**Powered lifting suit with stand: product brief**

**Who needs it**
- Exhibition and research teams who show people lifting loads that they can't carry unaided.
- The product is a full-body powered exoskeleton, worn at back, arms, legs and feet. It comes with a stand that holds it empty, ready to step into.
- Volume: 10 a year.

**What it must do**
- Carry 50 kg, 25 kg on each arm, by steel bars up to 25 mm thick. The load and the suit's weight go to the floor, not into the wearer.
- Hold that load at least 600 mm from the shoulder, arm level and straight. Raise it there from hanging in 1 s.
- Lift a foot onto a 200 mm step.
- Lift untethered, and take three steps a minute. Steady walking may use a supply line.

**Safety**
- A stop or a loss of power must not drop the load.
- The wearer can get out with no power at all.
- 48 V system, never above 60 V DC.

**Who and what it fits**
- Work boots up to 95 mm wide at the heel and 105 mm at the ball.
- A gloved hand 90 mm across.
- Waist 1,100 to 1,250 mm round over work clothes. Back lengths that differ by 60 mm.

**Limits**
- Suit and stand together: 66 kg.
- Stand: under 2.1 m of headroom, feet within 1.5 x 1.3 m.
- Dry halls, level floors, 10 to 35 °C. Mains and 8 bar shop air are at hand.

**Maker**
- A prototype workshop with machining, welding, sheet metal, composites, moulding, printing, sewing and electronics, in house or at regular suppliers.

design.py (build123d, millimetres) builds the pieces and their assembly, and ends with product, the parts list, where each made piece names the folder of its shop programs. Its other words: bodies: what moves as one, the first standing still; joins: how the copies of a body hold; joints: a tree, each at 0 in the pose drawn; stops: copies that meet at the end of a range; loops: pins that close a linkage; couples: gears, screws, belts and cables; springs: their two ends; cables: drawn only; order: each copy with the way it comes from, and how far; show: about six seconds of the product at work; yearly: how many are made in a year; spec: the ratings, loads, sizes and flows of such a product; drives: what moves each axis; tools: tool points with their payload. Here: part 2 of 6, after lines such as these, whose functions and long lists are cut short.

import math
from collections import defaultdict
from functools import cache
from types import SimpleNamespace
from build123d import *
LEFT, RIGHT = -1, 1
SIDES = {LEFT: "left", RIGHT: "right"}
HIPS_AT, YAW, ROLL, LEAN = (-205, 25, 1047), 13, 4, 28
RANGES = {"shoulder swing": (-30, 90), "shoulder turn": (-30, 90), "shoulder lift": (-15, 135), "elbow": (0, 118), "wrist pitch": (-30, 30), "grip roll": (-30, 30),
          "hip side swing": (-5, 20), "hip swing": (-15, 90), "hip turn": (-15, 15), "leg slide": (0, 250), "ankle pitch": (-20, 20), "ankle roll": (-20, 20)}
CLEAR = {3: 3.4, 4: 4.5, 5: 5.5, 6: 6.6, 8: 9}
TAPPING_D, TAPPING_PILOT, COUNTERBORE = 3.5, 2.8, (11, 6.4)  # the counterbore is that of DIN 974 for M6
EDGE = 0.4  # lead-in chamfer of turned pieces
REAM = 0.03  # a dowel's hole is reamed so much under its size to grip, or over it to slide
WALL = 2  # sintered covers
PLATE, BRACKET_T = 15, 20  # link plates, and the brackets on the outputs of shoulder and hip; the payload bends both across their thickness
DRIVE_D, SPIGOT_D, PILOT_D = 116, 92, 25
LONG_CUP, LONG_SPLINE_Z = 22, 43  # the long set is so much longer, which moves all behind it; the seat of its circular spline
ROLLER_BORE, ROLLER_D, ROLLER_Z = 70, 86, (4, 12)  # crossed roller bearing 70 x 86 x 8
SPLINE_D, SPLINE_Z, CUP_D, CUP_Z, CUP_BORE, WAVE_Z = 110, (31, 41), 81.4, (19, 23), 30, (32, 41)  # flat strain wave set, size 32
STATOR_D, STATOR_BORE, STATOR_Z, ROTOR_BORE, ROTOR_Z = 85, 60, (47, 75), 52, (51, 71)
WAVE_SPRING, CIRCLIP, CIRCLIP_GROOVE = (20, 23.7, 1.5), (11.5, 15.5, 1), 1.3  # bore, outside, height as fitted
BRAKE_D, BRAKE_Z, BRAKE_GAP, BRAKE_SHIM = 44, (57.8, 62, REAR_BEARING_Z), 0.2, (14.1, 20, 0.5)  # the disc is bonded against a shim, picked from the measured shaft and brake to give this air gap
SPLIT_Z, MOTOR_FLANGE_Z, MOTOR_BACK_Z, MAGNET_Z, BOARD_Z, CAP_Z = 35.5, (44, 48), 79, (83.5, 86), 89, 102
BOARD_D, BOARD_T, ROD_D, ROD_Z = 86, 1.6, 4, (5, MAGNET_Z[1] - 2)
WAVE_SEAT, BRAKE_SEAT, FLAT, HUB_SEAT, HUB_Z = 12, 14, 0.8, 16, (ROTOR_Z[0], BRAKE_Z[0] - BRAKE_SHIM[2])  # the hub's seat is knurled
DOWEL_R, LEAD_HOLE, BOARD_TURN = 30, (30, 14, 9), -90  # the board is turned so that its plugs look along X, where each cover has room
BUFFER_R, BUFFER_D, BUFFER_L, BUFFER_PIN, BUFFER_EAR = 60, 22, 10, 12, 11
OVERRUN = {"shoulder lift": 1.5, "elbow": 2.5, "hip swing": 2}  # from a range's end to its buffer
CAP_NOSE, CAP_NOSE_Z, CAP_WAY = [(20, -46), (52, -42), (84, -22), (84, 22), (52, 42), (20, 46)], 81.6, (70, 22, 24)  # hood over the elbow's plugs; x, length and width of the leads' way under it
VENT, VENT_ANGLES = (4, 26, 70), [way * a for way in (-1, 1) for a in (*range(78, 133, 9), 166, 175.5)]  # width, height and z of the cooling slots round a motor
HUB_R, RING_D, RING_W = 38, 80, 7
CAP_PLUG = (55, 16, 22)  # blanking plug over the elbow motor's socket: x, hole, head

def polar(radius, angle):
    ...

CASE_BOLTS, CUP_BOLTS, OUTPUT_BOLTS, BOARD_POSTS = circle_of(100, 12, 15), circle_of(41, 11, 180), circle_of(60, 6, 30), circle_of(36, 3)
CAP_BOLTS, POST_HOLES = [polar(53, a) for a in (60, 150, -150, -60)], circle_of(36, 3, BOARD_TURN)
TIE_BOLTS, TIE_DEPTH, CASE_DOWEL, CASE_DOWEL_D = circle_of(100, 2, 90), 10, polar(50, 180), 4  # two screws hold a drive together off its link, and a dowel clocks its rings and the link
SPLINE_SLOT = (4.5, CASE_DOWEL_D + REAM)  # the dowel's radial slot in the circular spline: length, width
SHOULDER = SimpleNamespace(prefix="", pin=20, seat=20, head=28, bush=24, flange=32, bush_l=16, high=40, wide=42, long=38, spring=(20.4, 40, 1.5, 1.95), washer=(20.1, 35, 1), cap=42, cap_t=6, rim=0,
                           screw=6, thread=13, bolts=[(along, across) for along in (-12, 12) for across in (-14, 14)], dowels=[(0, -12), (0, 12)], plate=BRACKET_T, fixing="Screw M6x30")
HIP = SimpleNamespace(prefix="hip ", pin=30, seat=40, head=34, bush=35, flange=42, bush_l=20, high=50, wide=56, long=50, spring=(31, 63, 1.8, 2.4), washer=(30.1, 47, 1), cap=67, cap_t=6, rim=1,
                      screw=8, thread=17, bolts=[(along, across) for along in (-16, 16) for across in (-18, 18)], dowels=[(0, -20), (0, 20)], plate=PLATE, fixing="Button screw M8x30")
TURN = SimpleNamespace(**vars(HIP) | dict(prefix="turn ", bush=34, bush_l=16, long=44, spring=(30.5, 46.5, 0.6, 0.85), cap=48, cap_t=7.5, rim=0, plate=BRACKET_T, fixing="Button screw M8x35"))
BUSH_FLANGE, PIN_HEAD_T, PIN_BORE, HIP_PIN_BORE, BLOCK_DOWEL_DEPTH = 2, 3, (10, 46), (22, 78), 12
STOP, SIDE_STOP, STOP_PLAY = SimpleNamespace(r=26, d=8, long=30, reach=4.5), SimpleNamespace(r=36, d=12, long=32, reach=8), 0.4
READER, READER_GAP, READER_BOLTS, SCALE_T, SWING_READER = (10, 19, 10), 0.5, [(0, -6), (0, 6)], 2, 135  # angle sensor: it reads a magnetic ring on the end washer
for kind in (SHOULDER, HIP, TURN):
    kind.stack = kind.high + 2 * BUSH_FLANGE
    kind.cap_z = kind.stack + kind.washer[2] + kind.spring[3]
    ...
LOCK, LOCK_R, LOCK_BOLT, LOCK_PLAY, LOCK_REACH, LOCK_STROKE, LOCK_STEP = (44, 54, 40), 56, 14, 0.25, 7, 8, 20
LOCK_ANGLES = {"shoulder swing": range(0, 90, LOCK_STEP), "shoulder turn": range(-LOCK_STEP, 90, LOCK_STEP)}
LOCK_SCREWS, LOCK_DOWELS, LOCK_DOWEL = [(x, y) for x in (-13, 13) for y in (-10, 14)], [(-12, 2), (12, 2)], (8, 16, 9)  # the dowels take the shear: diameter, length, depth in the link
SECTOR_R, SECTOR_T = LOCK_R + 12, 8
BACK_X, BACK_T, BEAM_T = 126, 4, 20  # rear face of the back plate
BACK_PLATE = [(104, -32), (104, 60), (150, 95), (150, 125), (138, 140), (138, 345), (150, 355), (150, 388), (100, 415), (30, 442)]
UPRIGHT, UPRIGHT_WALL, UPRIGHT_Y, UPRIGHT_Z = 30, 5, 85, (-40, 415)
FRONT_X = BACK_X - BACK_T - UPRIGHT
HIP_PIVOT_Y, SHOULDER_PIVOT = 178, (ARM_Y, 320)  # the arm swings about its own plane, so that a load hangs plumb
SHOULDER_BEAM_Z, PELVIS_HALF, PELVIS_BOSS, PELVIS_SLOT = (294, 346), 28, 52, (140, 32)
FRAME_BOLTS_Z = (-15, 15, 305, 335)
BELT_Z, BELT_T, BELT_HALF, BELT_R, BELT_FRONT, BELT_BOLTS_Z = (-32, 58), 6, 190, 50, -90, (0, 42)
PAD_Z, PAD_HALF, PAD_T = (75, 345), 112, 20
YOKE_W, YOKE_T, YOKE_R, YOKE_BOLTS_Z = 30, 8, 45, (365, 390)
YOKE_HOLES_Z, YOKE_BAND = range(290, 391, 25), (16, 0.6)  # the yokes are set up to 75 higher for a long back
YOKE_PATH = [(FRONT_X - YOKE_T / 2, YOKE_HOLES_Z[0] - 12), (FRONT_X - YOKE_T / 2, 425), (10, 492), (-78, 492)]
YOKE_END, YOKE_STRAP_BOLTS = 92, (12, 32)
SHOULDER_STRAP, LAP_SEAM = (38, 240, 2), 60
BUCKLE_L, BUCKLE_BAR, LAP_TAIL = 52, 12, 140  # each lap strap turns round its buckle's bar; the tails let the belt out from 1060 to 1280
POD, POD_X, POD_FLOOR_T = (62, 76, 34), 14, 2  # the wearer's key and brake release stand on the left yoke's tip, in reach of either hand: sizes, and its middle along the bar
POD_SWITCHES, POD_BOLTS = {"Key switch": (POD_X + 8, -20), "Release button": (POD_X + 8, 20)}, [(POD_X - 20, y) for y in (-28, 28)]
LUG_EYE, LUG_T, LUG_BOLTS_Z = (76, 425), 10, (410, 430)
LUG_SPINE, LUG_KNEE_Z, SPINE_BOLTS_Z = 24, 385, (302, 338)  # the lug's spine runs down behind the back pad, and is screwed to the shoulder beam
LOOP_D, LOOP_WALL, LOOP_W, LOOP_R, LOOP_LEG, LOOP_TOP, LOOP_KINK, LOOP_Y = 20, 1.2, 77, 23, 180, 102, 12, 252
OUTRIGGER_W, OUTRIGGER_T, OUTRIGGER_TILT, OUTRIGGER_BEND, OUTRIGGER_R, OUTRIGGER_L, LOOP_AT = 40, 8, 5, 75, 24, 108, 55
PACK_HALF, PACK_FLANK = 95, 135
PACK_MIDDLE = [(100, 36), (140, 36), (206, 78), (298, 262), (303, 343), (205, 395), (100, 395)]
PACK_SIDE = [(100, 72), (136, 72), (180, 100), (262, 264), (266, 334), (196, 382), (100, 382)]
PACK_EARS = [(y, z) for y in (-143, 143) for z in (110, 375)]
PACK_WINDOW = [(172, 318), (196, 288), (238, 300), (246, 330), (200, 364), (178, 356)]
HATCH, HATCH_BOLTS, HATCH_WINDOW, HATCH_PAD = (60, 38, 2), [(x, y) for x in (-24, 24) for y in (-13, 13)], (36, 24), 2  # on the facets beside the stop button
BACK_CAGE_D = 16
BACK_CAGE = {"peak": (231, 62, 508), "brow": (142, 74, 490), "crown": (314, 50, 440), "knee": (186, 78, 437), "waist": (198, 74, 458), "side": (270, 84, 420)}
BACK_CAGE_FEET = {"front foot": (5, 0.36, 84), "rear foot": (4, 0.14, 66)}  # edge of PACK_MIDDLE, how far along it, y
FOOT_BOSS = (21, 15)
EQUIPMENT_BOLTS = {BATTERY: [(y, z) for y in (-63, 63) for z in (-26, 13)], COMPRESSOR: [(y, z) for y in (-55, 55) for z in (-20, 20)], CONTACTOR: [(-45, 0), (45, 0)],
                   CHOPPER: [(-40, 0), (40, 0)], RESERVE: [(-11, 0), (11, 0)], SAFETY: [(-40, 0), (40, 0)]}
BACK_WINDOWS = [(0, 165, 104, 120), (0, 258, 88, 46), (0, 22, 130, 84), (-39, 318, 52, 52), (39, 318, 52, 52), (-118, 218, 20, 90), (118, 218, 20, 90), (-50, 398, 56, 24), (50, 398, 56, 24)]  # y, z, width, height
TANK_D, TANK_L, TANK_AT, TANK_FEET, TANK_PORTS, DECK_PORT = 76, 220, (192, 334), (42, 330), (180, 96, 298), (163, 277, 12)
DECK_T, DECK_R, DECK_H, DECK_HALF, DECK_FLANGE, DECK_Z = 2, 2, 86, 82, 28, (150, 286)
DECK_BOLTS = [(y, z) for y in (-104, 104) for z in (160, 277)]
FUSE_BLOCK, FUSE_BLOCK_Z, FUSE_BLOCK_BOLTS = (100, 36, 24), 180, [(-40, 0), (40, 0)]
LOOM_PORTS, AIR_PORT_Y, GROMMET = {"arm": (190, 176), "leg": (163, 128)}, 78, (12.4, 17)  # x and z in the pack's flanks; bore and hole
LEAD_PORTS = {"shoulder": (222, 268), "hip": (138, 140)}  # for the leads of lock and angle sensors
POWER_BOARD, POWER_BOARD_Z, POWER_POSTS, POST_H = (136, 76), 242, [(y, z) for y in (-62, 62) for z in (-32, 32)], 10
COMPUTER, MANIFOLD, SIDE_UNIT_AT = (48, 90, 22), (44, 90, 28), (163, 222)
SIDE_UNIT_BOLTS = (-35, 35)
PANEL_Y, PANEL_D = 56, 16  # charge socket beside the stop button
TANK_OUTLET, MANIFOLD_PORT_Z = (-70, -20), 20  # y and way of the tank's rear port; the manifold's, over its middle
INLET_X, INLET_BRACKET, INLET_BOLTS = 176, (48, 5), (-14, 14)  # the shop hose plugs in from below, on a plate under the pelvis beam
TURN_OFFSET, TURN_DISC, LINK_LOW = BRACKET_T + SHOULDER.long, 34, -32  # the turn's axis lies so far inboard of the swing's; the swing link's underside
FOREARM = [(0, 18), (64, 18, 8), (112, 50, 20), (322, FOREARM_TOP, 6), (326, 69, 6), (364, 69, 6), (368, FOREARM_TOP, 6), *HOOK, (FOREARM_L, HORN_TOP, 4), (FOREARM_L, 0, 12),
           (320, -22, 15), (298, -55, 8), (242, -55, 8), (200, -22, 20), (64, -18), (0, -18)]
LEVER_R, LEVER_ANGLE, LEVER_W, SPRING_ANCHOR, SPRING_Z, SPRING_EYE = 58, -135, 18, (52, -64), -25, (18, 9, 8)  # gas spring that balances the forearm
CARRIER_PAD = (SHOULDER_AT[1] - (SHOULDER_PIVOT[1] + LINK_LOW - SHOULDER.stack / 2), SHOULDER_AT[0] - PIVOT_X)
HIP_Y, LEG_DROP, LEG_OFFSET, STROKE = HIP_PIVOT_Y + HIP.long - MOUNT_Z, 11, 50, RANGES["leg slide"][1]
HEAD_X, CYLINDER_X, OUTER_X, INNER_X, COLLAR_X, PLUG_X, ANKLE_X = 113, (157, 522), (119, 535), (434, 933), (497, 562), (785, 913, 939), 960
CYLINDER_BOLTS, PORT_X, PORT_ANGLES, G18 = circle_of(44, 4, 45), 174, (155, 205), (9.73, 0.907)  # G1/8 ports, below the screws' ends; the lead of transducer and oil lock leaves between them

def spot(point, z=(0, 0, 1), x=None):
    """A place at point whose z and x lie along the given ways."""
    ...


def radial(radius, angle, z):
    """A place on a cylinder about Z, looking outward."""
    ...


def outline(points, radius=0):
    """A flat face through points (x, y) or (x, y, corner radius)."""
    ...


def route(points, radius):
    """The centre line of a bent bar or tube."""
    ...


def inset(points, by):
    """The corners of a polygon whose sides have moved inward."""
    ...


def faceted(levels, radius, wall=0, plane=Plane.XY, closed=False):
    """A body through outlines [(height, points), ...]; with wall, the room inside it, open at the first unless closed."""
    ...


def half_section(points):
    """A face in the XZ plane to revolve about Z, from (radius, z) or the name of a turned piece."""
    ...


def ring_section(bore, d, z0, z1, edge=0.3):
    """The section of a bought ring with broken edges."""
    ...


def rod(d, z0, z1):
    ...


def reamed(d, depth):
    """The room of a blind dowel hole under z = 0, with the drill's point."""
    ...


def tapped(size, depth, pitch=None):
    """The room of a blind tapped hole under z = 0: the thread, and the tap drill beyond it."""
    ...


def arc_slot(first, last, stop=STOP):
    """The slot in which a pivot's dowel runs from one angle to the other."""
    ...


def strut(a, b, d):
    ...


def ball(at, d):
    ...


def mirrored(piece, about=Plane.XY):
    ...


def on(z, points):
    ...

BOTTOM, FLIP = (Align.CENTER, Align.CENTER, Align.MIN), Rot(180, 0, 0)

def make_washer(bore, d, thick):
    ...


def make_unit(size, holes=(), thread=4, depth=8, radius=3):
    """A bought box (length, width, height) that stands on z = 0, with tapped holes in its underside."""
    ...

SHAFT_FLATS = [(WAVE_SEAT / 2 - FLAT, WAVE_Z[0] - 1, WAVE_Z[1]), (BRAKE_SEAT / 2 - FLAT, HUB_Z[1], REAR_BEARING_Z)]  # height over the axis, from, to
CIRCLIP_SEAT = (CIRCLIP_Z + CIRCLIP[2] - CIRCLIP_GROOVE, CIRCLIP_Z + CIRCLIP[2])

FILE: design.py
def make_rotor_shaft():
    with BuildPart() as part:
        revolve(half_section("rotor shaft"), Axis.Z)
        for height, z0, z1 in SHAFT_FLATS:  # they drive the wave generator and the brake disc
            with Locations((height + 2, 0, z0)):
                Box(4, 12, z1 - z0, align=BOTTOM, mode=Mode.SUBTRACT)
        add(rod(BRAKE_SEAT, *CIRCLIP_SEAT) - rod(CIRCLIP[0], *CIRCLIP_SEAT), mode=Mode.SUBTRACT)
    return part.part


def make_circlip():
    with BuildPart() as part:
        add(make_washer(*CIRCLIP))
        with Locations((CIRCLIP[1] / 2, 0, 0)):
            Box(CIRCLIP[1] / 2, 1.5, CIRCLIP[2], align=BOTTOM, mode=Mode.SUBTRACT)
    return part.part


def make_rotor_hub():
    with BuildPart() as part:
        revolve(half_section("rotor hub"), Axis.Z)
    return part.part


def make_encoder_rod(longer=0):
    """Carries the output's angle through the hollow rotor shaft to the board."""
    with BuildPart() as part:
        Cylinder(ROD_D / 2, ROD_Z[1] - ROD_Z[0] + longer, align=BOTTOM)
    return part.part


def make_shoulder_encoder_rod():
    return make_encoder_rod(LONG_CUP)


def make_driver_board():
    with BuildPart() as part:
        with BuildSketch():
            Circle(BOARD_D / 2)
            with Locations(*BOARD_POSTS):
                Circle(1.6, mode=Mode.SUBTRACT)
        extrude(amount=BOARD_T)
    return part.part


def make_roller_ring(outer):
    z0, z1 = ROLLER_Z
    middle, race = (z0 + z1) / 2, 39 + (0.03 if outer else -0.03)
    seat, edge = (ROLLER_D / 2, -0.3) if outer else (ROLLER_BORE / 2, 0.3)
    with BuildPart() as part:
        revolve(half_section([(seat, z0 + 0.3), (seat + edge, z0), (race, z0), (race, middle - 1.5), (race + 1.5, middle), (race, middle + 1.5), (race, z1), (seat + edge, z1), (seat, z1 - 0.3)]), Axis.Z)
    return part.part


def make_circular_spline(z0=SPLINE_Z[0], z1=SPLINE_Z[1]):
    """Its rim alone centres it. The gear's maker cuts the dowel's hole as a radial slot, so that the dowel only clocks it."""
    with BuildPart() as part:
        revolve(ring_section(CUP_D + 0.1, SPLINE_D, z0, z1), Axis.Z)
        with Locations(*CASE_BOLTS, *TIE_BOLTS):
            Hole(CLEAR[4] / 2)
        with BuildSketch():
            with Locations(CASE_DOWEL):
                SlotOverall(*SPLINE_SLOT)
        extrude(amount=z1, mode=Mode.SUBTRACT)
    return part.part


def make_flexspline(longer=0):
    (z0, z1), r, bore, rim = CUP_Z, CUP_D / 2, CUP_BORE / 2, SPLINE_Z[1] + longer
    with BuildPart() as part:
        revolve(half_section([(bore, z0), (26.5, z0), (26.5, z0 + 1), (r, z0 + 1), (r, rim), (r - 0.8, rim), (r - 0.8, z0 + 1.8), (26.5, z0 + 1.8), (26.5, z1), (bore, z1)]), Axis.Z)
        with Locations(*CUP_BOLTS):
            Hole(CLEAR[6] / 2)
    return part.part


def d_bore(d):
    with BuildSketch() as bore:
        Circle(d / 2)
        with Locations((d - FLAT, 0)):
            Rectangle(d, d, mode=Mode.SUBTRACT)
    return bore.sketch


def make_wave_generator(wider=0):
    with BuildPart() as part:
        revolve(ring_section(4, CUP_D - 1.7, WAVE_Z[0] - wider, WAVE_Z[1]), Axis.Z)
        extrude(d_bore(WAVE_SEAT), CAP_Z, mode=Mode.SUBTRACT)
        with Locations((0, 0, WAVE_Z[1])):
            CounterSinkHole(1, WAVE_SEAT / 2 + 0.4, counter_sink_angle=90)
    return part.part


def make_stator():
    with BuildPart() as part:
        revolve(ring_section(STATOR_BORE, STATOR_D, *STATOR_Z, 0.5), Axis.Z)
    return part.part


def make_rotor():
    with BuildPart() as part:
        revolve(ring_section(ROTOR_BORE, STATOR_BORE - 1, *ROTOR_Z), Axis.Z)
    return part.part


def make_brake_body():
    with BuildPart() as part:
        revolve(ring_section(16.5, BRAKE_D, *BRAKE_Z[1:]), Axis.Z)
        with Locations(*on(BRAKE_Z[2], POST_HOLES)):
            Hole(1.5, 7)
    return part.part


def make_brake_disc():
    with BuildPart() as part:
        revolve(ring_section(4, BRAKE_D - 4, BRAKE_Z[0], BRAKE_Z[1] - BRAKE_GAP), Axis.Z)
        extrude(d_bore(BRAKE_SEAT + 0.05), CAP_Z, mode=Mode.SUBTRACT)
    return part.part


def make_magnet():
    with BuildPart() as part:
        Cylinder(ROD_D / 2, 2, align=BOTTOM)
    return part.part


def make_board_post():
    """Hexagon spacer, M3 male and female."""
    with BuildPart() as part:
        with BuildSketch():
            RegularPolygon(2.5, 6, major_radius=False, rotation=30)
        extrude(amount=BOARD_Z - MOTOR_BACK_Z)
        add(rod(3, -8, 0))
        with Locations((0, 0, BOARD_Z - MOTOR_BACK_Z)):
            Hole(1.5, 6)
    return part.part


def make_buffer():
    """Sleeve that is stretched over a stop dowel."""
    return make_washer(BUFFER_PIN - 0.4, BUFFER_D, BUFFER_L)


def cap_bosses(z=0):
    """The four pillars by which a cover stands on the motor's flange."""
    return [Pos(x, y, z) * rod(10, MOTOR_FLANGE_Z[1], CAP_Z) for x, y in CAP_BOLTS]


def cap_screw_holes(z=0):
    return [Pos(x, y, z) * hole for x, y in CAP_BOLTS for hole in (rod(CLEAR[3], MOTOR_FLANGE_Z[1], CAP_Z), rod(6.6, MOTOR_FLANGE_Z[1] + 2.5, CAP_Z + 1))]


def vents(z=0):
    """Cooling slots through a cover, round its motor except towards +X."""
    wide, high, middle = VENT
    slot = Solid.extrude(outline([(x * high / 2, y * wide / 2) for x, y in ((-1, -1), (1, -1), (1, 1), (-1, 1))], 1.5), (0, 0, 12))
    return [radial(DRIVE_D / 2 - 4, a, middle + z) * slot for a in VENT_ANGLES]


def make_elbow_cap():
    z0, r = MOTOR_FLANGE_Z[1], DRIVE_D / 2 + 1.5
    rim = [(0, z0), (r, z0), (r, CAP_Z - 13, 6), (r - 12, CAP_Z, 6), (0, CAP_Z)]
    room = [(0, z0), (r - WALL, z0), (r - WALL, CAP_Z - 14, 4), (r - 13, CAP_Z - WALL, 4), (0, CAP_Z - WALL)]
    nose, slots = [(CAP_NOSE_Z, CAP_NOSE), (CAP_Z - 4, CAP_NOSE), (CAP_Z, inset(CAP_NOSE, 3))], vents()
    with BuildPart() as part:
        revolve(half_section(rim), Axis.Z)
        add(faceted(nose, 6))
        for hollow in (Solid.revolve(half_section(room), 360, Axis.Z), faceted(nose, 6, WALL, closed=True)):
            add(hollow.cut(*cap_bosses()), mode=Mode.SUBTRACT)
        add(cap_screw_holes() + slots, mode=Mode.SUBTRACT)
        with Locations((CAP_WAY[0] - 3, 0, CAP_NOSE_Z)):  # the leads come up from the upper arm
            Box(CAP_WAY[1] + 6, CAP_WAY[2], 2 * WALL + 1, mode=Mode.SUBTRACT)
        with Locations((0, 0, CAP_Z)):  # seat of the ring
            Cylinder(RING_D / 2 - RING_W - 0.3, 1.5, align=BOTTOM)
        add(Pos(CAP_PLUG[0], 0, CAP_Z) * rod(CAP_PLUG[1], -2 * WALL, 1), mode=Mode.SUBTRACT)
    return part.part


def make_cap_plug():
    """z = 0 is the face of the cap; the barb snaps behind its wall."""
    r, head, barb = CAP_PLUG[1] / 2 - 0.1, CAP_PLUG[2] / 2, -WALL - 0.1
    with BuildPart() as part:
        revolve(half_section([(r - 1, barb - 2), (r - 0.3, barb - 2), (r + 0.5, barb), (r, barb), (r, 0), (head, 0), (head, 1.5, 1), (0, 2), (0, 1), (r - 1, 0.6)]), Axis.Z)
    return part.part


def make_elbow_ring():
    """Rubbing ring on the elbow cap, with its pointer."""
    with BuildPart() as part:
        revolve(half_section([(RING_D / 2 - RING_W, 0), (RING_D / 2, 0), (RING_D / 2, 4, 1.5), (RING_D / 2 - RING_W, 4, 1.5)]), Axis.Z)
        with BuildSketch(Plane.XY.offset(1.8)):
            with Locations((0, 9 - RING_D / 2)):
                RectangleRounded(8, 26, 2)
        extrude(amount=3)
    return part.part


# ---------------------------------------------------------------- pivots

def make_pivot_pin(kind=SHOULDER, hollow=PIN_BORE):
    (bore, depth), head = hollow, -kind.seat - PIN_HEAD_T
    with BuildPart() as part:
        revolve(half_section(kind.prefix + "pivot pin"), Axis.Z)
        add([Pos(0, 0, kind.journal) * tapped(8, 16), rod(bore, head, head + depth)], mode=Mode.SUBTRACT)
    return part.part


def make_hip_pivot_pin():
    return make_pivot_pin(HIP, HIP_PIN_BORE)


def make_pivot_bush(name="pivot bush"):
    with BuildPart() as part:
        revolve(half_section(name), Axis.Z)
    return part.part


def make_hip_pivot_bush():
    return make_pivot_bush("hip pivot bush")


def make_turn_bush():
    bore, r, flange = TURN.pin / 2, TURN.bush / 2 + 0.02, TURN.flange / 2
    with BuildPart() as part:
        revolve(half_section([(bore, 0, 1), (flange, 0), (flange, BUSH_FLANGE), (r, BUSH_FLANGE), (r, TURN.bush_l - 1), (r - EDGE, TURN.bush_l), (bore, TURN.bush_l)]), Axis.Z)
    return part.part


def make_end_washer(name="end washer"):
    with BuildPart() as part:
        revolve(half_section(name), Axis.Z)
    return part.part


def make_hip_end_washer():
    return make_end_washer("hip end washer")


def make_turn_end_washer():
    return make_end_washer("turn end washer")


def make_disc_spring(kind):
    bore, d, thick, high = kind.spring
    with BuildPart() as part:
        revolve(half_section([(bore / 2, 0), (bore / 2 + 0.8, 0), (d / 2, high - thick), (d / 2, high), (d / 2 - 0.8, high), (bore / 2, thick)]), Axis.Z)
    return part.part


def make_angle_ring(kind):
    return make_washer(kind.cap + 0.06, kind.cap + 2 * SCALE_T, kind.cap_t)


def make_angle_sensor():
    with BuildPart() as part:
        Box(*READER, align=BOTTOM)
        with Locations(*READER_BOLTS):
            Hole(CLEAR[3] / 2)
    return part.part


def make_grease_nipple():
    """DIN 71412 A, M6; z = 0 is its seat."""
    with BuildPart() as part:
        revolve(half_section([(0, -5.5), (3, -5.5), (3, 0), (2.2, 0), (2.2, 5.5), (3.25, 7), (3.25, 8), (2, 10), (0, 10)]), Axis.Z)
        with BuildSketch():
            RegularPolygon(3.5, 6, major_radius=False)
        extrude(amount=3)
    return part.part


def seat(d, z0, z1):
    """A bore with a lead-in at both ends."""
    r = d / 2
    return Solid.revolve(half_section([(0, z0), (r + EDGE, z0), (r, z0 + EDGE), (r, z1 - EDGE), (r + EDGE, z1), (0, z1)]), 360, Axis.Z)


def block_holes(kind):
    """The bushes' seat, and the tapped holes and dowel holes for the link plate on a block's end face."""
    ends = [(spot((kind.long, across, kind.high / 2 + along), (1, 0, 0)), hole)
            for points, hole in ((kind.bolts, tapped(kind.screw, kind.thread)), (kind.dowels, rod(8 - REAM, -BLOCK_DOWEL_DEPTH, 0))) for along, across in points]
    return [seat(kind.bush, 0, kind.high)] + [at * hole for at, hole in ends]


def reader_holes(kind):
    """The places of an angle sensor's screws on the block's free face."""
    return [Pos(kind.reader + x, y, kind.high) for x, y in READER_BOLTS]


READER_THREAD, NIPPLE_AT = 7, spot((0, HIP.wide / 2, HIP.high / 2), (0, 1, 0))  # the nipple fills the room between the bushes


def hip_block(kind, stop):
    """Turns on a pin along z, and carries a link plate on its end face."""
    half = kind.wide / 2
    with BuildPart() as part:
        extrude(outline([(kind.long, -half), (kind.long, half), (-half, half, half - 1), (-half, -half, half - 1)]), kind.high)
        add(block_holes(kind), mode=Mode.SUBTRACT)
        add(Pos(stop.r, 0) * rod(stop.d - REAM, 0, stop.long - stop.reach), mode=Mode.SUBTRACT)
    return part.part


def make_pivot_block():
    """The block of the hip's side swing."""
    with BuildPart() as part:
        add(hip_block(HIP, SIDE_STOP))
        add(NIPPLE_AT * rod(6, -HIP.wide / 2, 0), mode=Mode.SUBTRACT)
        add([at * tapped(3, READER_THREAD) for at in reader_holes(HIP)], mode=Mode.SUBTRACT)
    return part.part


def make_turn_block():
    return hip_block(TURN, STOP)


BLOCK_HALF, BLOCK_TAIL = SHOULDER.wide / 2, -STOP.r - 9
SHOULDER_BLOCK = [(SHOULDER.long, -BLOCK_HALF), (SHOULDER.long, BLOCK_HALF), (-10, BLOCK_HALF, 18), (BLOCK_TAIL, 8, 7), (BLOCK_TAIL, -8, 7), (-10, -BLOCK_HALF, 18)]
SECTOR_HOLES = [polar(LOCK_R, 90 + a) for a in LOCK_ANGLES["shoulder turn"]]


def lock_sector():
    with BuildSketch() as sketch:
        Circle(SECTOR_R)
        add(outline([(SHOULDER.long, -BLOCK_HALF), (SHOULDER.long, SECTOR_R), (-SECTOR_R - 4, SECTOR_R), (-SECTOR_R - 4, 0), (-20, -BLOCK_HALF, 18)]), mode=Mode.INTERSECT)
    return sketch.sketch


@cache
def make_shoulder_block_right():
    """Its stop dowel stands on a tail, and the sector of the turn's lock reaches to the back, where both stay clear of the shoulder beam."""
    with BuildPart() as part:
        extrude(outline(SHOULDER_BLOCK), SHOULDER.high)
        extrude(lock_sector(), SECTOR_T)
        add(block_holes(SHOULDER), mode=Mode.SUBTRACT)
        with Locations(*SECTOR_HOLES):
            Hole((LOCK_BOLT + LOCK_PLAY) / 2)
        add(Pos(-STOP.r, 0) * rod(STOP.d - REAM, 0, SHOULDER.high), mode=Mode.SUBTRACT)
        add([at * tapped(3, READER_THREAD) for at in reader_holes(SHOULDER)], mode=Mode.SUBTRACT)
    return part.part


def make_shoulder_block_left():
    return mirrored(make_shoulder_block_right(), Plane.XZ)


LINK_NOSE, LINK_STEP, LINK_TERRACE, LINK_REBATE = TURN_OFFSET + TURN_DISC, 22, 10, (-12, -16)
LINK_HALF, SLOT_DEPTH, LOCK_THREAD = SHOULDER.high / 2, 5.5, 11
SWING_LINK = [(-19, -LINK_HALF, 5), (LINK_NOSE, -LINK_HALF, 8), (LINK_NOSE, TURN_DISC, 12), (TURN_OFFSET - 19, TURN_DISC, 2), (TURN_OFFSET - 19, LINK_HALF, 8.5), (-19, LINK_HALF, 5)]
LINK_POCKET = [(TURN_OFFSET - 18, 18, 8.5), (TURN_OFFSET - 18, -40), (LINK_NOSE + 20, -40), (LINK_NOSE + 20, 18)]  # down to the head of the turn's pin; the wall behind it carries the turn's lock
LOCK_SEATS = {"shoulder swing": Pos(0, 0, TURN_DISC), "shoulder turn": spot((TURN_OFFSET, TURN_DISC, LINK_LOW + LINK_HALF), (0, 1, 0), (-1, 0, 0))}
LINK_READER = [spot((0, LINK_HALF, 0), (0, 1, 0), (0, 0, 1)) * Rot(0, 0, SWING_READER) * Pos(SHOULDER.reader + x, y) for x, y in READER_BOLTS]


@cache
def make_swing_link_right():
    """Swings on a pin along y through the origin; the pin of the shoulder's turn hangs from its inner end, along z."""
    with BuildPart() as part:
        with BuildSketch(Plane.XY.offset(LINK_LOW)):
            add(outline(SWING_LINK))
        extrude(amount=TURN_DISC - LINK_LOW)
        with Locations((LINK_STEP, 0, LINK_TERRACE)):
            Box(100, 100, 100, align=(Align.MIN, Align.CENTER, Align.MIN), mode=Mode.SUBTRACT)
        extrude(Pos(0, 0, LINK_LOW + SHOULDER.seat) * outline(LINK_POCKET), TURN_DISC, mode=Mode.SUBTRACT)
        with Locations((LINK_REBATE[0], 0, LINK_REBATE[1])):  # room for the upper arm when it turns outward
            Box(20, 100, 30, align=(Align.MAX, Align.CENTER, Align.MAX), mode=Mode.SUBTRACT)
        add(Pos(TURN_OFFSET, 0) * seat(SHOULDER.pin, LINK_LOW, LINK_LOW + SHOULDER.seat), mode=Mode.SUBTRACT)
        extrude(Pos(TURN_OFFSET, 0, LINK_LOW) * arc_slot(*RANGES["shoulder turn"]), SLOT_DEPTH, mode=Mode.SUBTRACT)
        add(Rot(90, 0, 0) * seat(SHOULDER.bush, -LINK_HALF, LINK_HALF), mode=Mode.SUBTRACT)
        add(Pos(0, 0, STOP.r) * Rot(90, 0, 0) * rod(STOP.d - REAM, -LINK_HALF, LINK_HALF), mode=Mode.SUBTRACT)
        for face in LOCK_SEATS.values():
            add([face * Pos(point) * tapped(5, LOCK_THREAD) for point in LOCK_SCREWS], mode=Mode.SUBTRACT)
            add([face * Pos(point) * reamed(LOCK_DOWEL[0] - REAM, LOCK_DOWEL[2] + 1) for point in LOCK_DOWELS], mode=Mode.SUBTRACT)
        add([at * tapped(3, READER_THREAD) for at in LINK_READER], mode=Mode.SUBTRACT)
    return part.part


def make_swing_link_left():
    return mirrored(make_swing_link_right(), Plane.XZ)


LOCK_AXIS, LOCK_COLLAR = spot((0, -LINK_HALF, LOCK_R - TURN_DISC), (0, 1, 0)), (18, 22, 26)  # z from the lock's front face into it; the bolt's collar: diameter, from, to


def make_lock_body():
    """Stands on z = 0; its bolt looks along -y."""
    d, z0, z1 = LOCK_COLLAR
    with BuildPart() as part:
        add(Pos(0, LOCK[1] / 2 - LINK_HALF) * make_unit(LOCK))
        add([LOCK_AXIS * rod(LOCK_BOLT + 0.1, 0, z0), LOCK_AXIS * rod(d + 0.1, z0, z1 + LOCK_STROKE)], mode=Mode.SUBTRACT)
        with Locations(*LOCK_SCREWS):
            Hole(CLEAR[5] / 2)
        with Locations(*LOCK_DOWELS):
            Cylinder((LOCK_DOWEL[0] + REAM) / 2, LOCK_DOWEL[2], align=BOTTOM, mode=Mode.SUBTRACT)
    return part.part


def make_lock_bolt():
    (d, z0, z1), r, tip = LOCK_COLLAR, LOCK_BOLT / 2, -BUSH_FLANGE - LOCK_REACH
    with BuildPart() as part:
        add(LOCK_AXIS * Solid.revolve(half_section([(0, tip), (r - 1, tip), (r, tip + 1), (r, z0), (d / 2, z0), (d / 2, z1), (0, z1)]), 360, Axis.Z))
    return part.part


# ---------------------------------------------------------------- back frame: plates lie in (y, z) of the torso, their z to the back

def both_sides(points):
    return list(points) + [(-p[0], *p[1:]) for p in points[::-1]]


def frame_bolts(low, high):
    return [(y, z) for y in (-UPRIGHT_Y, UPRIGHT_Y) for z in FRAME_BOLTS_Z if low < z < high]


def make_back_plate():
    with BuildPart() as part:
        with BuildSketch():
            add(outline(both_sides(BACK_PLATE), 8))
            for y, z, wide, high in BACK_WINDOWS:
                with Locations((y, z)):
                    RectangleRounded(wide, high, 8, mode=Mode.SUBTRACT)
        extrude(amount=BACK_T)
        with Locations(*frame_bolts(-100, 400)):
            Hole(CLEAR[8] / 2)
        with Locations(*[(unit[3] + y, unit[4] + z) for unit, bolts in EQUIPMENT_BOLTS.items() for y, z in bolts], *[(0, z) for z in LUG_BOLTS_Z + SPINE_BOLTS_Z]):
            Hole(CLEAR[5] / 2)
        with Locations(*DECK_BOLTS, *PACK_EARS):
            Hole(4 / 2)
    return part.part


def make_upright():
    """Box section along z; x = 0 is its middle."""
    inner = UPRIGHT / 2 - UPRIGHT_WALL
    with BuildPart() as part:
        with BuildSketch(Plane.XY.offset(UPRIGHT_Z[0])):
            Rectangle(UPRIGHT, UPRIGHT)
            Rectangle(2 * inner, 2 * inner, mode=Mode.SUBTRACT)
        extrude(amount=UPRIGHT_Z[1] - UPRIGHT_Z[0])
        for z in FRAME_BOLTS_Z:  # the head passes the front wall and bears on the rear one
            add(spot((0, 0, z), (1, 0, 0)) * rod(CLEAR[8], 0, UPRIGHT), mode=Mode.SUBTRACT)
            add(spot((0, 0, z), (-1, 0, 0)) * rod(14, 0, UPRIGHT), mode=Mode.SUBTRACT)
        for z in BELT_BOLTS_Z + YOKE_BOLTS_Z:
            add(spot((0, 0, z), (-1, 0, 0)) * rod(5, 0, UPRIGHT), mode=Mode.SUBTRACT)
    return part.part

OUTRIGGER_BOLTS = (-9, 9)
SWING_SLOTS = {side: [90 + side * a for a in RANGES["shoulder swing"]] for side in SIDES}
SIDE_SLOTS = {side: [90 - side * (90 - a) for a in RANGES["hip side swing"]] for side in SIDES}
LOCK_HOLES = {side: [Vector(side * SHOULDER_PIVOT[0], SHOULDER_PIVOT[1]) + Vector(polar(LOCK_R, 90 + side * a)) for a in LOCK_ANGLES["shoulder swing"]] for side in SIDES}


def make_shoulder_beam():
    (y, z), (low, top) = SHOULDER_PIVOT, SHOULDER_BEAM_Z
    with BuildPart() as part:
        with BuildSketch():
            add(outline(both_sides([(180, low, 100), (y + 22, z - 22, 21), (y + 29, z + SECTOR_R, 14), (y - 45, z + SECTOR_R, 40), (y - SECTOR_R - 2, top, 3)])))
            for middle, length in ((0, 56), *((side * y, long) for side in SIDES for y, long in ((138, 56), (206, 44), (296, 44)))):
                with Locations((middle, (low + top) / 2)):
                    SlotOverall(length, 22, mode=Mode.SUBTRACT)
        extrude(amount=BEAM_T)
        with Locations(*frame_bolts(low, top)):
            Hole(8 / 2)
        with Locations(*[(side * TANK_FEET[0], TANK_FEET[1]) for side in SIDES]):
            Hole(CLEAR[6] / 2)
        with Locations(*[(0, height) for height in SPINE_BOLTS_Z]):
            Hole(CLEAR[5] / 2)
        for side in SIDES:
            with Locations(*LOCK_HOLES[side]):
                Hole((LOCK_BOLT + LOCK_PLAY) / 2)
            add(Pos(side * y, z) * seat(SHOULDER.pin, 0, BEAM_T), mode=Mode.SUBTRACT)
            extrude(Pos(side * y, z, BEAM_T) * arc_slot(*SWING_SLOTS[side]), -SLOT_DEPTH, mode=Mode.SUBTRACT)
            for across in OUTRIGGER_BOLTS:
                add(spot((side * LOOP_Y + across, top, BEAM_T / 2), (0, 1, 0)) * tapped(6, 14), mode=Mode.SUBTRACT)
    return part.part


PELVIS = both_sides([(HIP_PIVOT_Y + 30, -PELVIS_HALF, 10), (HIP_PIVOT_Y + 47, -9, 10), (HIP_PIVOT_Y + 44, 20, 10), (HIP_PIVOT_Y + 33, PELVIS_HALF, 10)])
INLET_HOLES = [spot((y, -PELVIS_HALF, BEAM_T / 2), (0, -1, 0)) for y in INLET_BOLTS]


def make_pelvis_beam():
    """Its two bosses reach forward, so that each hip pin has a long seat."""
    front = BEAM_T - HIP.seat
    with BuildPart() as part:
        with BuildSketch():
            add(outline(PELVIS))
            SlotOverall(*PELVIS_SLOT, mode=Mode.SUBTRACT)
        extrude(amount=BEAM_T)
        with Locations(*frame_bolts(-PELVIS_HALF, PELVIS_HALF)):
            Hole(8 / 2)
        with Locations(*[(side * HIP_PIVOT_Y, 0, front) for side in SIDES]):
            Box(PELVIS_BOSS, 2 * PELVIS_HALF, -front, align=BOTTOM)
        for side in SIDES:
            add(Pos(side * HIP_PIVOT_Y, 0) * seat(HIP.pin, front, BEAM_T), mode=Mode.SUBTRACT)
            extrude(Pos(side * HIP_PIVOT_Y, 0, BEAM_T) * arc_slot(*SIDE_SLOTS[side], SIDE_STOP), -SIDE_STOP.reach - 1, mode=Mode.SUBTRACT)
        add([at * rod(5, PELVIS_SLOT[1] / 2 - PELVIS_HALF - 1, 0) for at in INLET_HOLES], mode=Mode.SUBTRACT)
    return part.part


def make_inlet_bracket():
    """Lies in (x, y) of the torso."""
    wide, thick = INLET_BRACKET
    with BuildPart() as part:
        with BuildSketch():
            add(outline([(BACK_X, -wide / 2, 4), (INLET_X + 18, -18, 16), (INLET_X + 18, 18, 16), (BACK_X, wide / 2, 4)]))
            with Locations((INLET_X, 0)):
                Circle(PANEL_D / 2 + 0.2, mode=Mode.SUBTRACT)
            with Locations(*[(BACK_X + BEAM_T / 2, y) for y in INLET_BOLTS]):
                Circle(CLEAR[5] / 2, mode=Mode.SUBTRACT)
        extrude(amount=thick)
    return part.part


def make_hanger_lug():
    """Lies in (x, z) of the torso."""
    (x, z), back, low = LUG_EYE, BACK_X - BACK_T, SHOULDER_BEAM_Z[0]
    with BuildPart() as part:
        with BuildSketch():
            add(outline([(back, low), (back, 440), (x - 15, z + 15, 14), (x - 15, z - 15, 14), (back - LUG_SPINE, LUG_KNEE_Z, 30), (back - LUG_SPINE, low, 6)]))
        extrude(amount=LUG_T)
        with Locations(LUG_EYE):
            Hole(8.2 / 2)
        for height in LUG_BOLTS_Z + SPINE_BOLTS_Z:
            add(spot((back, height, LUG_T / 2), (1, 0, 0)) * tapped(5, 14), mode=Mode.SUBTRACT)
    return part.part


def make_outrigger():
    """Runs forward along x from the top of the shoulder beam, and dips at its bend."""
    with BuildPart() as part:
        with BuildLine(Plane.XZ) as line:
            flat = Line((-BEAM_T / 2, OUTRIGGER_T / 2), (OUTRIGGER_BEND, OUTRIGGER_T / 2))
            bend = JernArc(flat @ 1, flat % 1, OUTRIGGER_R + OUTRIGGER_T / 2, -OUTRIGGER_TILT)
            Line(bend @ 1, bend @ 1 + (bend % 1) * OUTRIGGER_L)
        with BuildSketch(Plane.YZ.offset(-BEAM_T / 2)):
            Rectangle(OUTRIGGER_W, OUTRIGGER_T, align=(Align.CENTER, Align.MIN))
        sweep(path=line.line)
        with Locations(*[(0, y) for y in OUTRIGGER_BOLTS]):
            Hole(CLEAR[6] / 2)
        for way in (-1, 1):
            add(LOOP_BASE * Pos(way * LOOP_W / 2, 0) * rod(CLEAR[8], -OUTRIGGER_T - 1, 1), mode=Mode.SUBTRACT)
    return part.part


LOOP_BASE = Pos(OUTRIGGER_BEND, 0, -OUTRIGGER_R) * Rot(0, OUTRIGGER_TILT, 0) * Pos(LOOP_AT, 0, OUTRIGGER_R + OUTRIGGER_T)
LOOP_LEAN = polar(LOOP_TOP, 90 - LOOP_KINK)
SHOULDER_LOOP = [(-LOOP_W / 2, 0), (-LOOP_W / 2, LOOP_LEG), (LOOP_LEAN[0] - LOOP_W / 2, LOOP_LEG + LOOP_LEAN[1])]
SHOULDER_LOOP += [(SHOULDER_LOOP[2][0] + polar(LOOP_W, -LOOP_KINK)[0], SHOULDER_LOOP[2][1] + polar(LOOP_W, -LOOP_KINK)[1]),
                  (LOOP_W / 2, LOOP_LEG - LOOP_W * math.tan(math.radians(LOOP_KINK / 2))), (LOOP_W / 2, 0)]


def bent_tube(points, radius, d, wall):
    path = route(points, radius)
    with BuildPart() as part:
        with BuildSketch(Plane(path @ 0, z_dir=path % 0)):
            Circle(d / 2)
            Circle(d / 2 - wall, mode=Mode.SUBTRACT)
        sweep(path=path)
    return part.part


def make_shoulder_loop():
    return bent_tube(SHOULDER_LOOP, LOOP_R, LOOP_D, LOOP_WALL)


def make_loop_foot():
    with BuildPart() as part:
        revolve(half_section("loop foot"), Axis.Z)
        add(Rot(180, 0, 0) * tapped(8, 16), mode=Mode.SUBTRACT)
    return part.part


YOKE_LINE = YOKE_PATH + [(YOKE_PATH[-1][0] - polar(YOKE_END, 90 - LEAN)[0], YOKE_PATH[-1][1] - polar(YOKE_END, 90 - LEAN)[1])]
YOKE_TIP = Pos(*YOKE_LINE[-1]) * spot((0, 0, 0), (*polar(1, 180 - LEAN), 0), (*polar(1, 90 - LEAN), 0)) * Pos(0, 0, YOKE_T / 2)  # on the outer face, x back up the bar


def make_shoulder_yoke():
    """Lies over the wearer's shoulder, in (x, z) of the torso."""
    path = route(YOKE_LINE, YOKE_R)
    with BuildPart() as part:
        with BuildSketch(Plane(path @ 0, x_dir=(0, 0, 1), z_dir=path % 0)):
            Rectangle(YOKE_W, YOKE_T)
        sweep(path=path)
        for z in YOKE_HOLES_Z:
            add(spot((YOKE_PATH[0][0], z, 0), (1, 0, 0)) * rod(CLEAR[5], -YOKE_T, YOKE_T), mode=Mode.SUBTRACT)
        for along in YOKE_STRAP_BOLTS:
            add(YOKE_TIP * Pos(along, 0) * rod(5, -YOKE_T - 1, 1), mode=Mode.SUBTRACT)
    return part.part


YOKE_BANDS = [spot(Vector(a) + (Vector(b) - Vector(a)) * f, Vector(b) - Vector(a), (0, 0, 1)) for a, b, f in ((*YOKE_LINE[1:3], 0.65), (*YOKE_LINE[3:5], 0.4))]


def make_yoke_band():
    wide, thick = YOKE_BAND
    with BuildPart() as part:
        with BuildSketch():
            RectangleRounded(YOKE_W + 2 * thick, YOKE_T + 2 * thick, thick)
            Rectangle(YOKE_W, YOKE_T, mode=Mode.SUBTRACT)
        extrude(amount=wide / 2, both=True)
    return part.part


def make_shoulder_strap():
    wide, long, thick = SHOULDER_STRAP
    with BuildPart() as part:
        with BuildSketch():
            with Locations((45 - long / 2, 0)):
                RectangleRounded(long, wide, 6)
            with Locations(*[(x, 0) for x in YOKE_STRAP_BOLTS]):
                Circle(CLEAR[5] / 2, mode=Mode.SUBTRACT)
        extrude(amount=thick)
    return part.part


def make_buckle_half(plug):
    """Side-release buckle, across the chest and across the lap; a strap runs in from z = 0 upward, and may turn back round the bar."""
    wide, _, thick = SHOULDER_STRAP
    with BuildPart() as part:
        with BuildSketch(Plane.XY.offset(-3)):
            RectangleRounded(BUCKLE_L, 50, 5)
            if plug:
                with Locations((-13, 12), (-13, -12)):
                    Rectangle(28, 14, mode=Mode.SUBTRACT)
            else:
                with Locations((-6, 28), (-6, -28)):
                    Ellipse(13, 7, mode=Mode.SUBTRACT)
            with Locations((BUCKLE_BAR - 2.5, 0)):
                Rectangle(5, wide, mode=Mode.SUBTRACT)
        extrude(amount=14)
        with Locations((0, 0, 0), (BUCKLE_BAR + BUCKLE_L / 2, 0, 3 * thick)):
            Box(BUCKLE_L + 2, wide, thick, align=BOTTOM, mode=Mode.SUBTRACT)
    return part.part


def pod_outline():
    return [(POD_X + x * POD[0] / 2, y * POD[1] / 2) for x, y in ((-1, -1), (1, -1), (1, 1), (-1, 1))]


def make_pod_floor():
    """The screws of the left shoulder strap hold it."""
    with BuildPart() as part:
        extrude(outline(pod_outline(), 6), POD_FLOOR_T)
        with Locations(*[(x, 0) for x in YOKE_STRAP_BOLTS]):
            Hole(CLEAR[5] / 2)
        with Locations(*POD_BOLTS):
            Hole(CLEAR[4] / 2)
    return part.part


POD_PORT = spot((POD_X + POD[0] / 2, 0, 8), (1, 0, 0))


def make_switch_pod():
    levels = [(0, pod_outline()), (POD[2] - 6, pod_outline()), (POD[2], inset(pod_outline(), 2))]
    with BuildPart() as part:
        add(faceted(levels, 6))
        add(faceted(levels, 6, WALL).cut(*[Pos(point) * rod(9, 0, POD[2]) for point in POD_BOLTS]), mode=Mode.SUBTRACT)
        add([Pos(point) * rod(TAPPING_PILOT, 0, 10) for point in POD_BOLTS] + [POD_PORT * rod(CLEAR[5], -6, 1)], mode=Mode.SUBTRACT)
        with Locations(*POD_SWITCHES.values()):
            Hole(PANEL_D / 2 + 0.2)
    return part.part


def make_shoulder_pad():
    with BuildPart() as part:
        with BuildSketch():
            RectangleRounded(40, 56, 10)
        extrude(amount=10)
    return part.part


def make_back_pad():
    (low, top), between = PAD_Z, UPRIGHT_Y - YOKE_W / 2 - 3
    with BuildPart() as part:
        with BuildSketch():
            add(outline(both_sides([(PAD_HALF - 15, low), (PAD_HALF + 10, low + 90), (PAD_HALF, YOKE_PATH[0][1] - 4), (between, YOKE_PATH[0][1] - 4, 6), (between, top)]), 20))
            with Locations((0, (low + top) / 2)):  # air for the spine
                SlotOverall(190, 36, rotation=90, mode=Mode.SUBTRACT)
        extrude(amount=PAD_T)
    return part.part


def make_waist_belt():
    """Padded belt, open in front, in torso coordinates."""
    x, y = FRONT_X - BELT_T / 2, BELT_HALF - BELT_T / 2
    path = route(on(sum(BELT_Z) / 2, [(BELT_FRONT, -y), (x, -y), (x, y), (BELT_FRONT, y)]), BELT_R + BELT_T / 2)
    with BuildPart() as part:
        with BuildSketch(Plane(path @ 0, x_dir=(0, 0, 1), z_dir=path % 0)):
            Rectangle(BELT_Z[1] - BELT_Z[0], BELT_T)
        sweep(path=path)
        for side in SIDES:
            for z in BELT_BOLTS_Z:
                add(spot((x, side * UPRIGHT_Y, z), (1, 0, 0)) * rod(6, -BELT_T, BELT_T), mode=Mode.SUBTRACT)
    return part.part


LAP_CORNER, BUCKLE_Y = (BELT_FRONT - 4, BELT_HALF + SHOULDER_STRAP[2] / 2), BUCKLE_L / 2 + 0.2


def make_lap_strap():
    """Sewn to the right end of the waist belt, it runs across the front and back through the buckle; turned over, it suits the left."""
    (wide, _, thick), (x, y) = SHOULDER_STRAP, LAP_CORNER
    with BuildPart() as part:
        with BuildLine() as line:
            front = FilletPolyline((BELT_FRONT + LAP_SEAM, y), (x, y), (x, BUCKLE_Y + BUCKLE_BAR), radius=1.5 * thick)
            fold = JernArc(front @ 1, front % 1, 1.5 * thick, -180)
            Line(fold @ 1, fold @ 1 + Vector(0, LAP_TAIL))
        with BuildSketch(Plane(front @ 0, x_dir=(0, 0, 1), z_dir=front % 0)):
            Rectangle(wide, thick)
        sweep(path=line.line)
    return part.part


# ---------------------------------------------------------------- back pack, in torso coordinates

def on_pack(edge, along, y):
    """A place on one of the pack's rear faces, looking outward."""
    a, b = (Vector(p[0], y, p[1]) for p in PACK_MIDDLE[edge:edge + 2])
    return spot(a + (b - a) * along, Vector(0, 1, 0).cross(b - a), b - a)


STOP_BUTTON_AT = on_pack(3, 0.45, 0)
CHARGE_SOCKET_AT, POD_LEAD_PORT = on_pack(3, 0.45, -PANEL_Y), on_pack(5, 0.5, -44)
AIR_INLET_AT, INLET_PORT = spot((INLET_X, 0, -PELVIS_HALF - INLET_BRACKET[1]), (0, 0, -1)), on_pack(1, 0.8, -36)
TANK_REAR_PORT = Pos(0, TANK_OUTLET[0]) * Rot(0, 90 - TANK_OUTLET[1], 0) * Pos(0, 0, TANK_D / 2 + 4)
MANIFOLD_PORT = spot((MANIFOLD[0] / 2, MANIFOLD_PORT_Z, MANIFOLD[2] / 2), (1, 0, 0))
PACK_PORTS, SMALL_PORTS = ([spot((x, side * PACK_FLANK, z), (0, side, 0)) for x, z in ports.values() for side in SIDES] for ports in (LOOM_PORTS, LEAD_PORTS))


def on_facet(edge, side):
    """A place in the middle of a facet between the pack's rear and its flank, looking outward."""
    a, b, c, d = (Vector(x, side * y, z) for y, points in ((PACK_HALF, PACK_MIDDLE), (PACK_FLANK, PACK_SIDE)) for x, z in points[edge:edge + 2])
    along = b + d - a - c
    return spot((a + b + c + d) / 4, (c + d - a - b).cross(along) * side, along)


HATCHES = [on_facet(3, side) * Pos(0, 0, HATCH_PAD) for side in SIDES]
CAGE_FEET = {(name, side): on_pack(edge, along, side * y) for name, (edge, along, y) in BACK_CAGE_FEET.items() for side in SIDES}


def make_pack_shell():
    levels = [(-PACK_FLANK, PACK_SIDE), (-PACK_HALF, PACK_MIDDLE), (PACK_HALF, PACK_MIDDLE), (PACK_FLANK, PACK_SIDE)]
    with BuildPart() as part:
        add(faceted(levels, 8, plane=Plane.XZ))
        for side in SIDES:  # raised frames of the air inlets
            extrude(Plane.XZ.offset(side * (PACK_FLANK - 1)) * outline(inset(PACK_WINDOW, -7), 6), side * 6, (0, -1, 0))
        add(faceted(levels, 8, WALL, Plane.XZ, closed=True), mode=Mode.SUBTRACT)
        split(bisect_by=Plane.YZ.offset(BACK_X), keep=Keep.TOP)
        with BuildSketch(Plane.XZ):
            add(outline(PACK_WINDOW, 4))
            with Locations(Pos(206, 326) * Rot(0, 0, 35)):
                with GridLocations(1, 14, 1, 5):
                    Rectangle(120, 5, mode=Mode.SUBTRACT)
        extrude(amount=2 * PACK_FLANK, both=True, mode=Mode.SUBTRACT)
        with Locations((BACK_X, 0, sum(SHOULDER_BEAM_Z) / 2)):  # the shoulder beam passes through
            Box(2 * BEAM_T + 2, 3 * PACK_FLANK, SHOULDER_BEAM_Z[1] - SHOULDER_BEAM_Z[0] + 3, mode=Mode.SUBTRACT)
        for y, z in PACK_EARS:
            with BuildSketch(Plane.YZ.offset(BACK_X)):
                with Locations((y - math.copysign(1.5, y), z)):
                    RectangleRounded(16, 18, 3)
                with Locations((y, z)):
                    Circle(CLEAR[4] / 2, mode=Mode.SUBTRACT)
            extrude(amount=4)
        for k in range(6):  # air outlets
            for y in (-46, 46):
                extrude(on_pack(2, 0.42 + 0.085 * k, y) * outline([(-3, -32), (3, -32), (3, 32), (-3, 32)], 2.5), 5, both=True, mode=Mode.SUBTRACT)
        for hatch in HATCHES:
            with BuildSketch(hatch):
                RectangleRounded(*HATCH[:2], 3)
            extrude(amount=-HATCH_PAD - 1)
            add([hatch * Pos(point) * rod(8, -9, -1) for point in HATCH_BOLTS])
            add([hatch * Pos(point) * rod(TAPPING_PILOT, -9, 0) for point in HATCH_BOLTS], mode=Mode.SUBTRACT)
            with Locations(hatch):
                Box(*HATCH_WINDOW, 16, mode=Mode.SUBTRACT)
        add([STOP_BUTTON_AT * rod(22.4, -6, 1), CHARGE_SOCKET_AT * rod(PANEL_D + 0.4, -6, 1)], mode=Mode.SUBTRACT)
        add([port * rod(d, -6, 1) for ports, d in ((PACK_PORTS, GROMMET[1]), (SMALL_PORTS + [POD_LEAD_PORT], CLEAR[5]), ([INLET_PORT], 14)) for port in ports], mode=Mode.SUBTRACT)
        add([on_pack(1, 0.5, side * AIR_PORT_Y) * rod(10, -6, 1) for side in SIDES], mode=Mode.SUBTRACT)
        for foot in CAGE_FEET.values():
            add(foot * rod(4, -6, 1), mode=Mode.SUBTRACT)
    return part.part


def make_pack_hatch():
    with BuildPart() as part:
        with BuildSketch():
            RectangleRounded(*HATCH[:2], 3)
            with Locations(*HATCH_BOLTS):
                Circle(2, mode=Mode.SUBTRACT)
        extrude(amount=HATCH[2])
    return part.part


def make_grommet():
    """Push-in cable bush; z = 0 is the face of the wall."""
    bore, hole = GROMMET
    with BuildPart() as part:
        revolve(half_section([(bore / 2, -4), (hole / 2 - 0.5, -4), (hole / 2 + 0.2, -3), (hole / 2 + 0.2, 0), (11, 0), (11, 3, 2), (bore / 2, 3, 1)]), Axis.Z)
    return part.part


def make_back_cage():
    nodes = {(name, side): Vector(x, side * y, z) for name, (x, y, z) in BACK_CAGE.items() for side in SIDES}
    nodes |= {key: (foot * Pos(0, 0, FOOT_BOSS[1])).position for key, foot in CAGE_FEET.items()}
    rails = [("front foot", "knee", "waist", "peak"), ("brow", "peak", "crown", "rear foot")]
    braces = [("brow", "knee"), ("waist", "side", "rear foot"), ("peak", "side")]
    with BuildPart() as part:
        add([ball(at, BACK_CAGE_D + 2) for at in nodes.values()])
        for chains, d in ((rails, BACK_CAGE_D), (braces, BACK_CAGE_D - 2)):
            add([strut(nodes[a, side], nodes[b, side], d) for chain in chains for a, b in zip(chain, chain[1:]) for side in SIDES])
        add([strut(nodes[name, LEFT], nodes[name, RIGHT], BACK_CAGE_D - 1) for name in ("brow", "peak", "crown")])
        for foot in CAGE_FEET.values():
            add(foot * rod(FOOT_BOSS[0], 0, FOOT_BOSS[1] - 1))
            add(foot * rod(TAPPING_PILOT, 0, 13), mode=Mode.SUBTRACT)
    return part.part


DECK_SIDE_HOLES = [DECK_PORT] + [(SIDE_UNIT_AT[0], SIDE_UNIT_AT[1] + z, CLEAR[4]) for z in SIDE_UNIT_BOLTS]


def make_deck():
    """Sheet metal hat over battery and compressor, in torso coordinates."""
    x0, x1, y = BACK_X + DECK_T / 2, BACK_X + DECK_H - DECK_T / 2, DECK_HALF - DECK_T / 2
    path = route(on(sum(DECK_Z) / 2, [(x0, -DECK_HALF - DECK_FLANGE), (x0, -y), (x1, -y), (x1, y), (x0, y), (x0, DECK_HALF + DECK_FLANGE)]), DECK_R + DECK_T / 2)
    with BuildPart() as part:
        with BuildSketch(Plane(path @ 0, x_dir=(0, 0, 1), z_dir=path % 0)):
            Rectangle(DECK_Z[1] - DECK_Z[0], DECK_T)
        sweep(path=path)
        for across, z in DECK_BOLTS:
            add(spot((x0, across, z), (1, 0, 0)) * rod(CLEAR[4], -DECK_T, DECK_T), mode=Mode.SUBTRACT)
        for across, z in POWER_POSTS:  # for clinch standoffs
            add(spot((x1, across, POWER_BOARD_Z + z), (1, 0, 0)) * rod(4.2, -DECK_T, DECK_T), mode=Mode.SUBTRACT)
        for across, z in FUSE_BLOCK_BOLTS:
            add(spot((x1, across, FUSE_BLOCK_Z + z), (1, 0, 0)) * rod(CLEAR[4], -DECK_T, DECK_T), mode=Mode.SUBTRACT)
        for x, z, d in DECK_SIDE_HOLES:
            add(spot((x, 0, z), (0, 1, 0)) * rod(d, -DECK_HALF - 1, DECK_HALF + 1), mode=Mode.SUBTRACT)
    return part.part


def make_power_board():
    with BuildPart() as part:
        with BuildSketch():
            RectangleRounded(*POWER_BOARD, 3)
            with Locations(*POWER_POSTS):
                Circle(1.6, mode=Mode.SUBTRACT)
        extrude(amount=BOARD_T)
    return part.part


def make_equipment(unit):
    return make_unit((unit[1], unit[2], unit[0]), EQUIPMENT_BOLTS[unit], 5, 10, 6)


def make_air_tank():
    """Its axis lies along y through the origin; two feet reach the shoulder beam."""
    r, half, reach = TANK_D / 2, TANK_L / 2, TANK_AT[0] - BACK_X - BEAM_T
    with BuildPart() as part:
        revolve(outline([(0, -half), (r, -half, 28), (r, half, 28), (0, half)]), Axis.Y)
        add([TANK_REAR_PORT * rod(16, -10, 0), Pos(TANK_PORTS[0] - TANK_AT[0], TANK_PORTS[1]) * rod(14, TANK_PORTS[2] - TANK_AT[1], 0)])
        add(TANK_REAR_PORT * rod(G18[0], -7, 0), mode=Mode.SUBTRACT)
        for side in SIDES:
            foot = spot((-reach, side * TANK_FEET[0], TANK_FEET[1] - TANK_AT[1]), (1, 0, 0))
            add(foot * rod(20, 0, 16))
            add(foot * rod(6, 0, 12), mode=Mode.SUBTRACT)
    return part.part


def make_air_manifold():
    with BuildPart() as part:
        add(make_unit(MANIFOLD, [(0, z) for z in SIDE_UNIT_BOLTS]))
        add(MANIFOLD_PORT * rod(G18[0], -7, 0), mode=Mode.SUBTRACT)
    return part.part


def make_panel_switch(key):
    """16 mm key switch or push button; z = 0 is the face of the panel."""
    r = PANEL_D / 2
    with BuildPart() as part:
        revolve(half_section([(0, -26), (r, -26), (r, 0), (10, 0), (10, 4), (6, 4), (6, 6, 1), (0, 6)]), Axis.Z)
        if key:
            with Locations((0, 0, 5)):
                Box(16, 2.5, 16, align=BOTTOM)
    return part.part


def make_stop_button():
    """22 mm mushroom button; z = 0 is the face of the panel."""
    with BuildPart() as part:
        revolve(half_section([(0, -42), (11, -42), (11, 0), (15, 0), (15, 8), (9, 8), (9, 16), (20, 16), (20, 26, 7), (0, 28)]), Axis.Z)
    return part.part


def make_panel_nut(thread):
    with BuildPart() as part:
        with BuildSketch():
            RegularPolygon(thread / 2 + 2.5, 6, major_radius=False)
            Circle(thread / 2, mode=Mode.SUBTRACT)
        extrude(amount=5)
    return part.part


def make_air_inlet():
    """Bulkhead plug of a shop air coupling, nominal bore 7.2; z = 0 is the face of the panel."""
    r = PANEL_D / 2
    with BuildPart() as part:
        revolve(half_section([(3.6, -18), (r, -18), (r, 0), (11, 0), (11, 5), (6, 5), (6, 11), (4.8, 12), (4.8, 15), (6, 16), (6, 19), (5, 20), (5, 25), (3.6, 25)]), Axis.Z)
    return part.part


def make_charge_socket():
    r = PANEL_D / 2
    with BuildPart() as part:
        revolve(half_section([(0, -18), (r, -18), (r, 0), (10, 0), (10, 2), (r, 2), (r, 8), (6, 8), (6, -2), (0, -2)]), Axis.Z)
    return part.part


# ---------------------------------------------------------------- link plates, in link coordinates

def buffer_at(axis, direction, half_width, way):
    """Where a buffer stands that a shank of this half width, pointing in this direction, meets just past its range."""
    return polar(BUFFER_R, direction + way * (OVERRUN[axis] + math.degrees(math.asin((half_width + BUFFER_D / 2) / BUFFER_R))))


BRACKET_PAD = (LEG_DROP + HEAD_X - HIP.stack / 2, LEG_OFFSET)
CARRIER_WAY, BRACKET_WAY = (math.degrees(math.atan2(y, x)) for x, y in (CARRIER_PAD, BRACKET_PAD))
BUFFERS = {
    "shoulder lift": [buffer_at("shoulder lift", CARRIER_WAY - a, SHOULDER.wide / 2, way) for a, way in zip(RANGES["shoulder lift"], (1, -1))],
    "elbow": [buffer_at("elbow", LEVER_ANGLE + RANGES["elbow"][0], LEVER_W / 2, -1), buffer_at("elbow", RANGES["elbow"][1], FOREARM[0][1], 1)],
    "hip swing": [buffer_at("hip swing", BRACKET_WAY + a, HIP.wide / 2, way) for a, way in zip(RANGES["hip swing"], (-1, 1))],
}


DRIVE_TURN = {"shoulder lift": 0, "elbow": 180, "hip swing": -90}  # of each drive on its plate, so that its plugs face the loom
CLOCKING = {axis: Vector(CASE_DOWEL).rotate(Axis.Z, turn) for axis, turn in DRIVE_TURN.items()}


def drive_mount(joint):
    """Bore, tapped holes and dowel holes of a plate that carries a drive's housing and its two buffers."""
    holes = ((4, CASE_BOLTS), (BUFFER_PIN - REAM, BUFFERS[joint]), (CASE_DOWEL_D + REAM, [CLOCKING[joint]]))
    return [seat(SPIGOT_D, 0, PLATE)] + [Pos(point) * rod(d, 0, PLATE) for d, points in holes for point in points]


def block_mount(kind):
    """Screw and dowel holes of a plate on a pivot block whose pin lies along x."""
    return [Pos(x, y) * rod(d, 0, kind.plate) for d, points in ((CLEAR[kind.screw], kind.bolts), (8 + REAM, kind.dowels)) for x, y in points]


def output_mount():
    """Pilot, dowel hole and screw holes of a plate on a drive's output flange."""
    return [rod(PILOT_D, 0, BRACKET_T), Pos(DOWEL_R, 0) * rod(6 + REAM, 0, BRACKET_T)] + [Pos(x, y) * rod(CLEAR[6], 0, BRACKET_T) for x, y in OUTPUT_BOLTS]


def output_bracket(pad, direction, kind):
    """A plate from a drive's output flange to a pivot block whose pin lies along X."""
    with BuildPart() as part:
        with BuildSketch():
            Circle(HUB_R)
            Rectangle(math.hypot(*pad), kind.wide, rotation=direction, align=(Align.MIN, Align.CENTER))
            with Locations(pad):
                RectangleRounded(kind.high, kind.wide, 5)
        extrude(amount=BRACKET_T)
        add(output_mount(), mode=Mode.SUBTRACT)
        with Locations(pad):
            add(block_mount(kind), mode=Mode.SUBTRACT)
    return part.part


def make_shoulder_carrier():
    return output_bracket(CARRIER_PAD, CARRIER_WAY, SHOULDER)
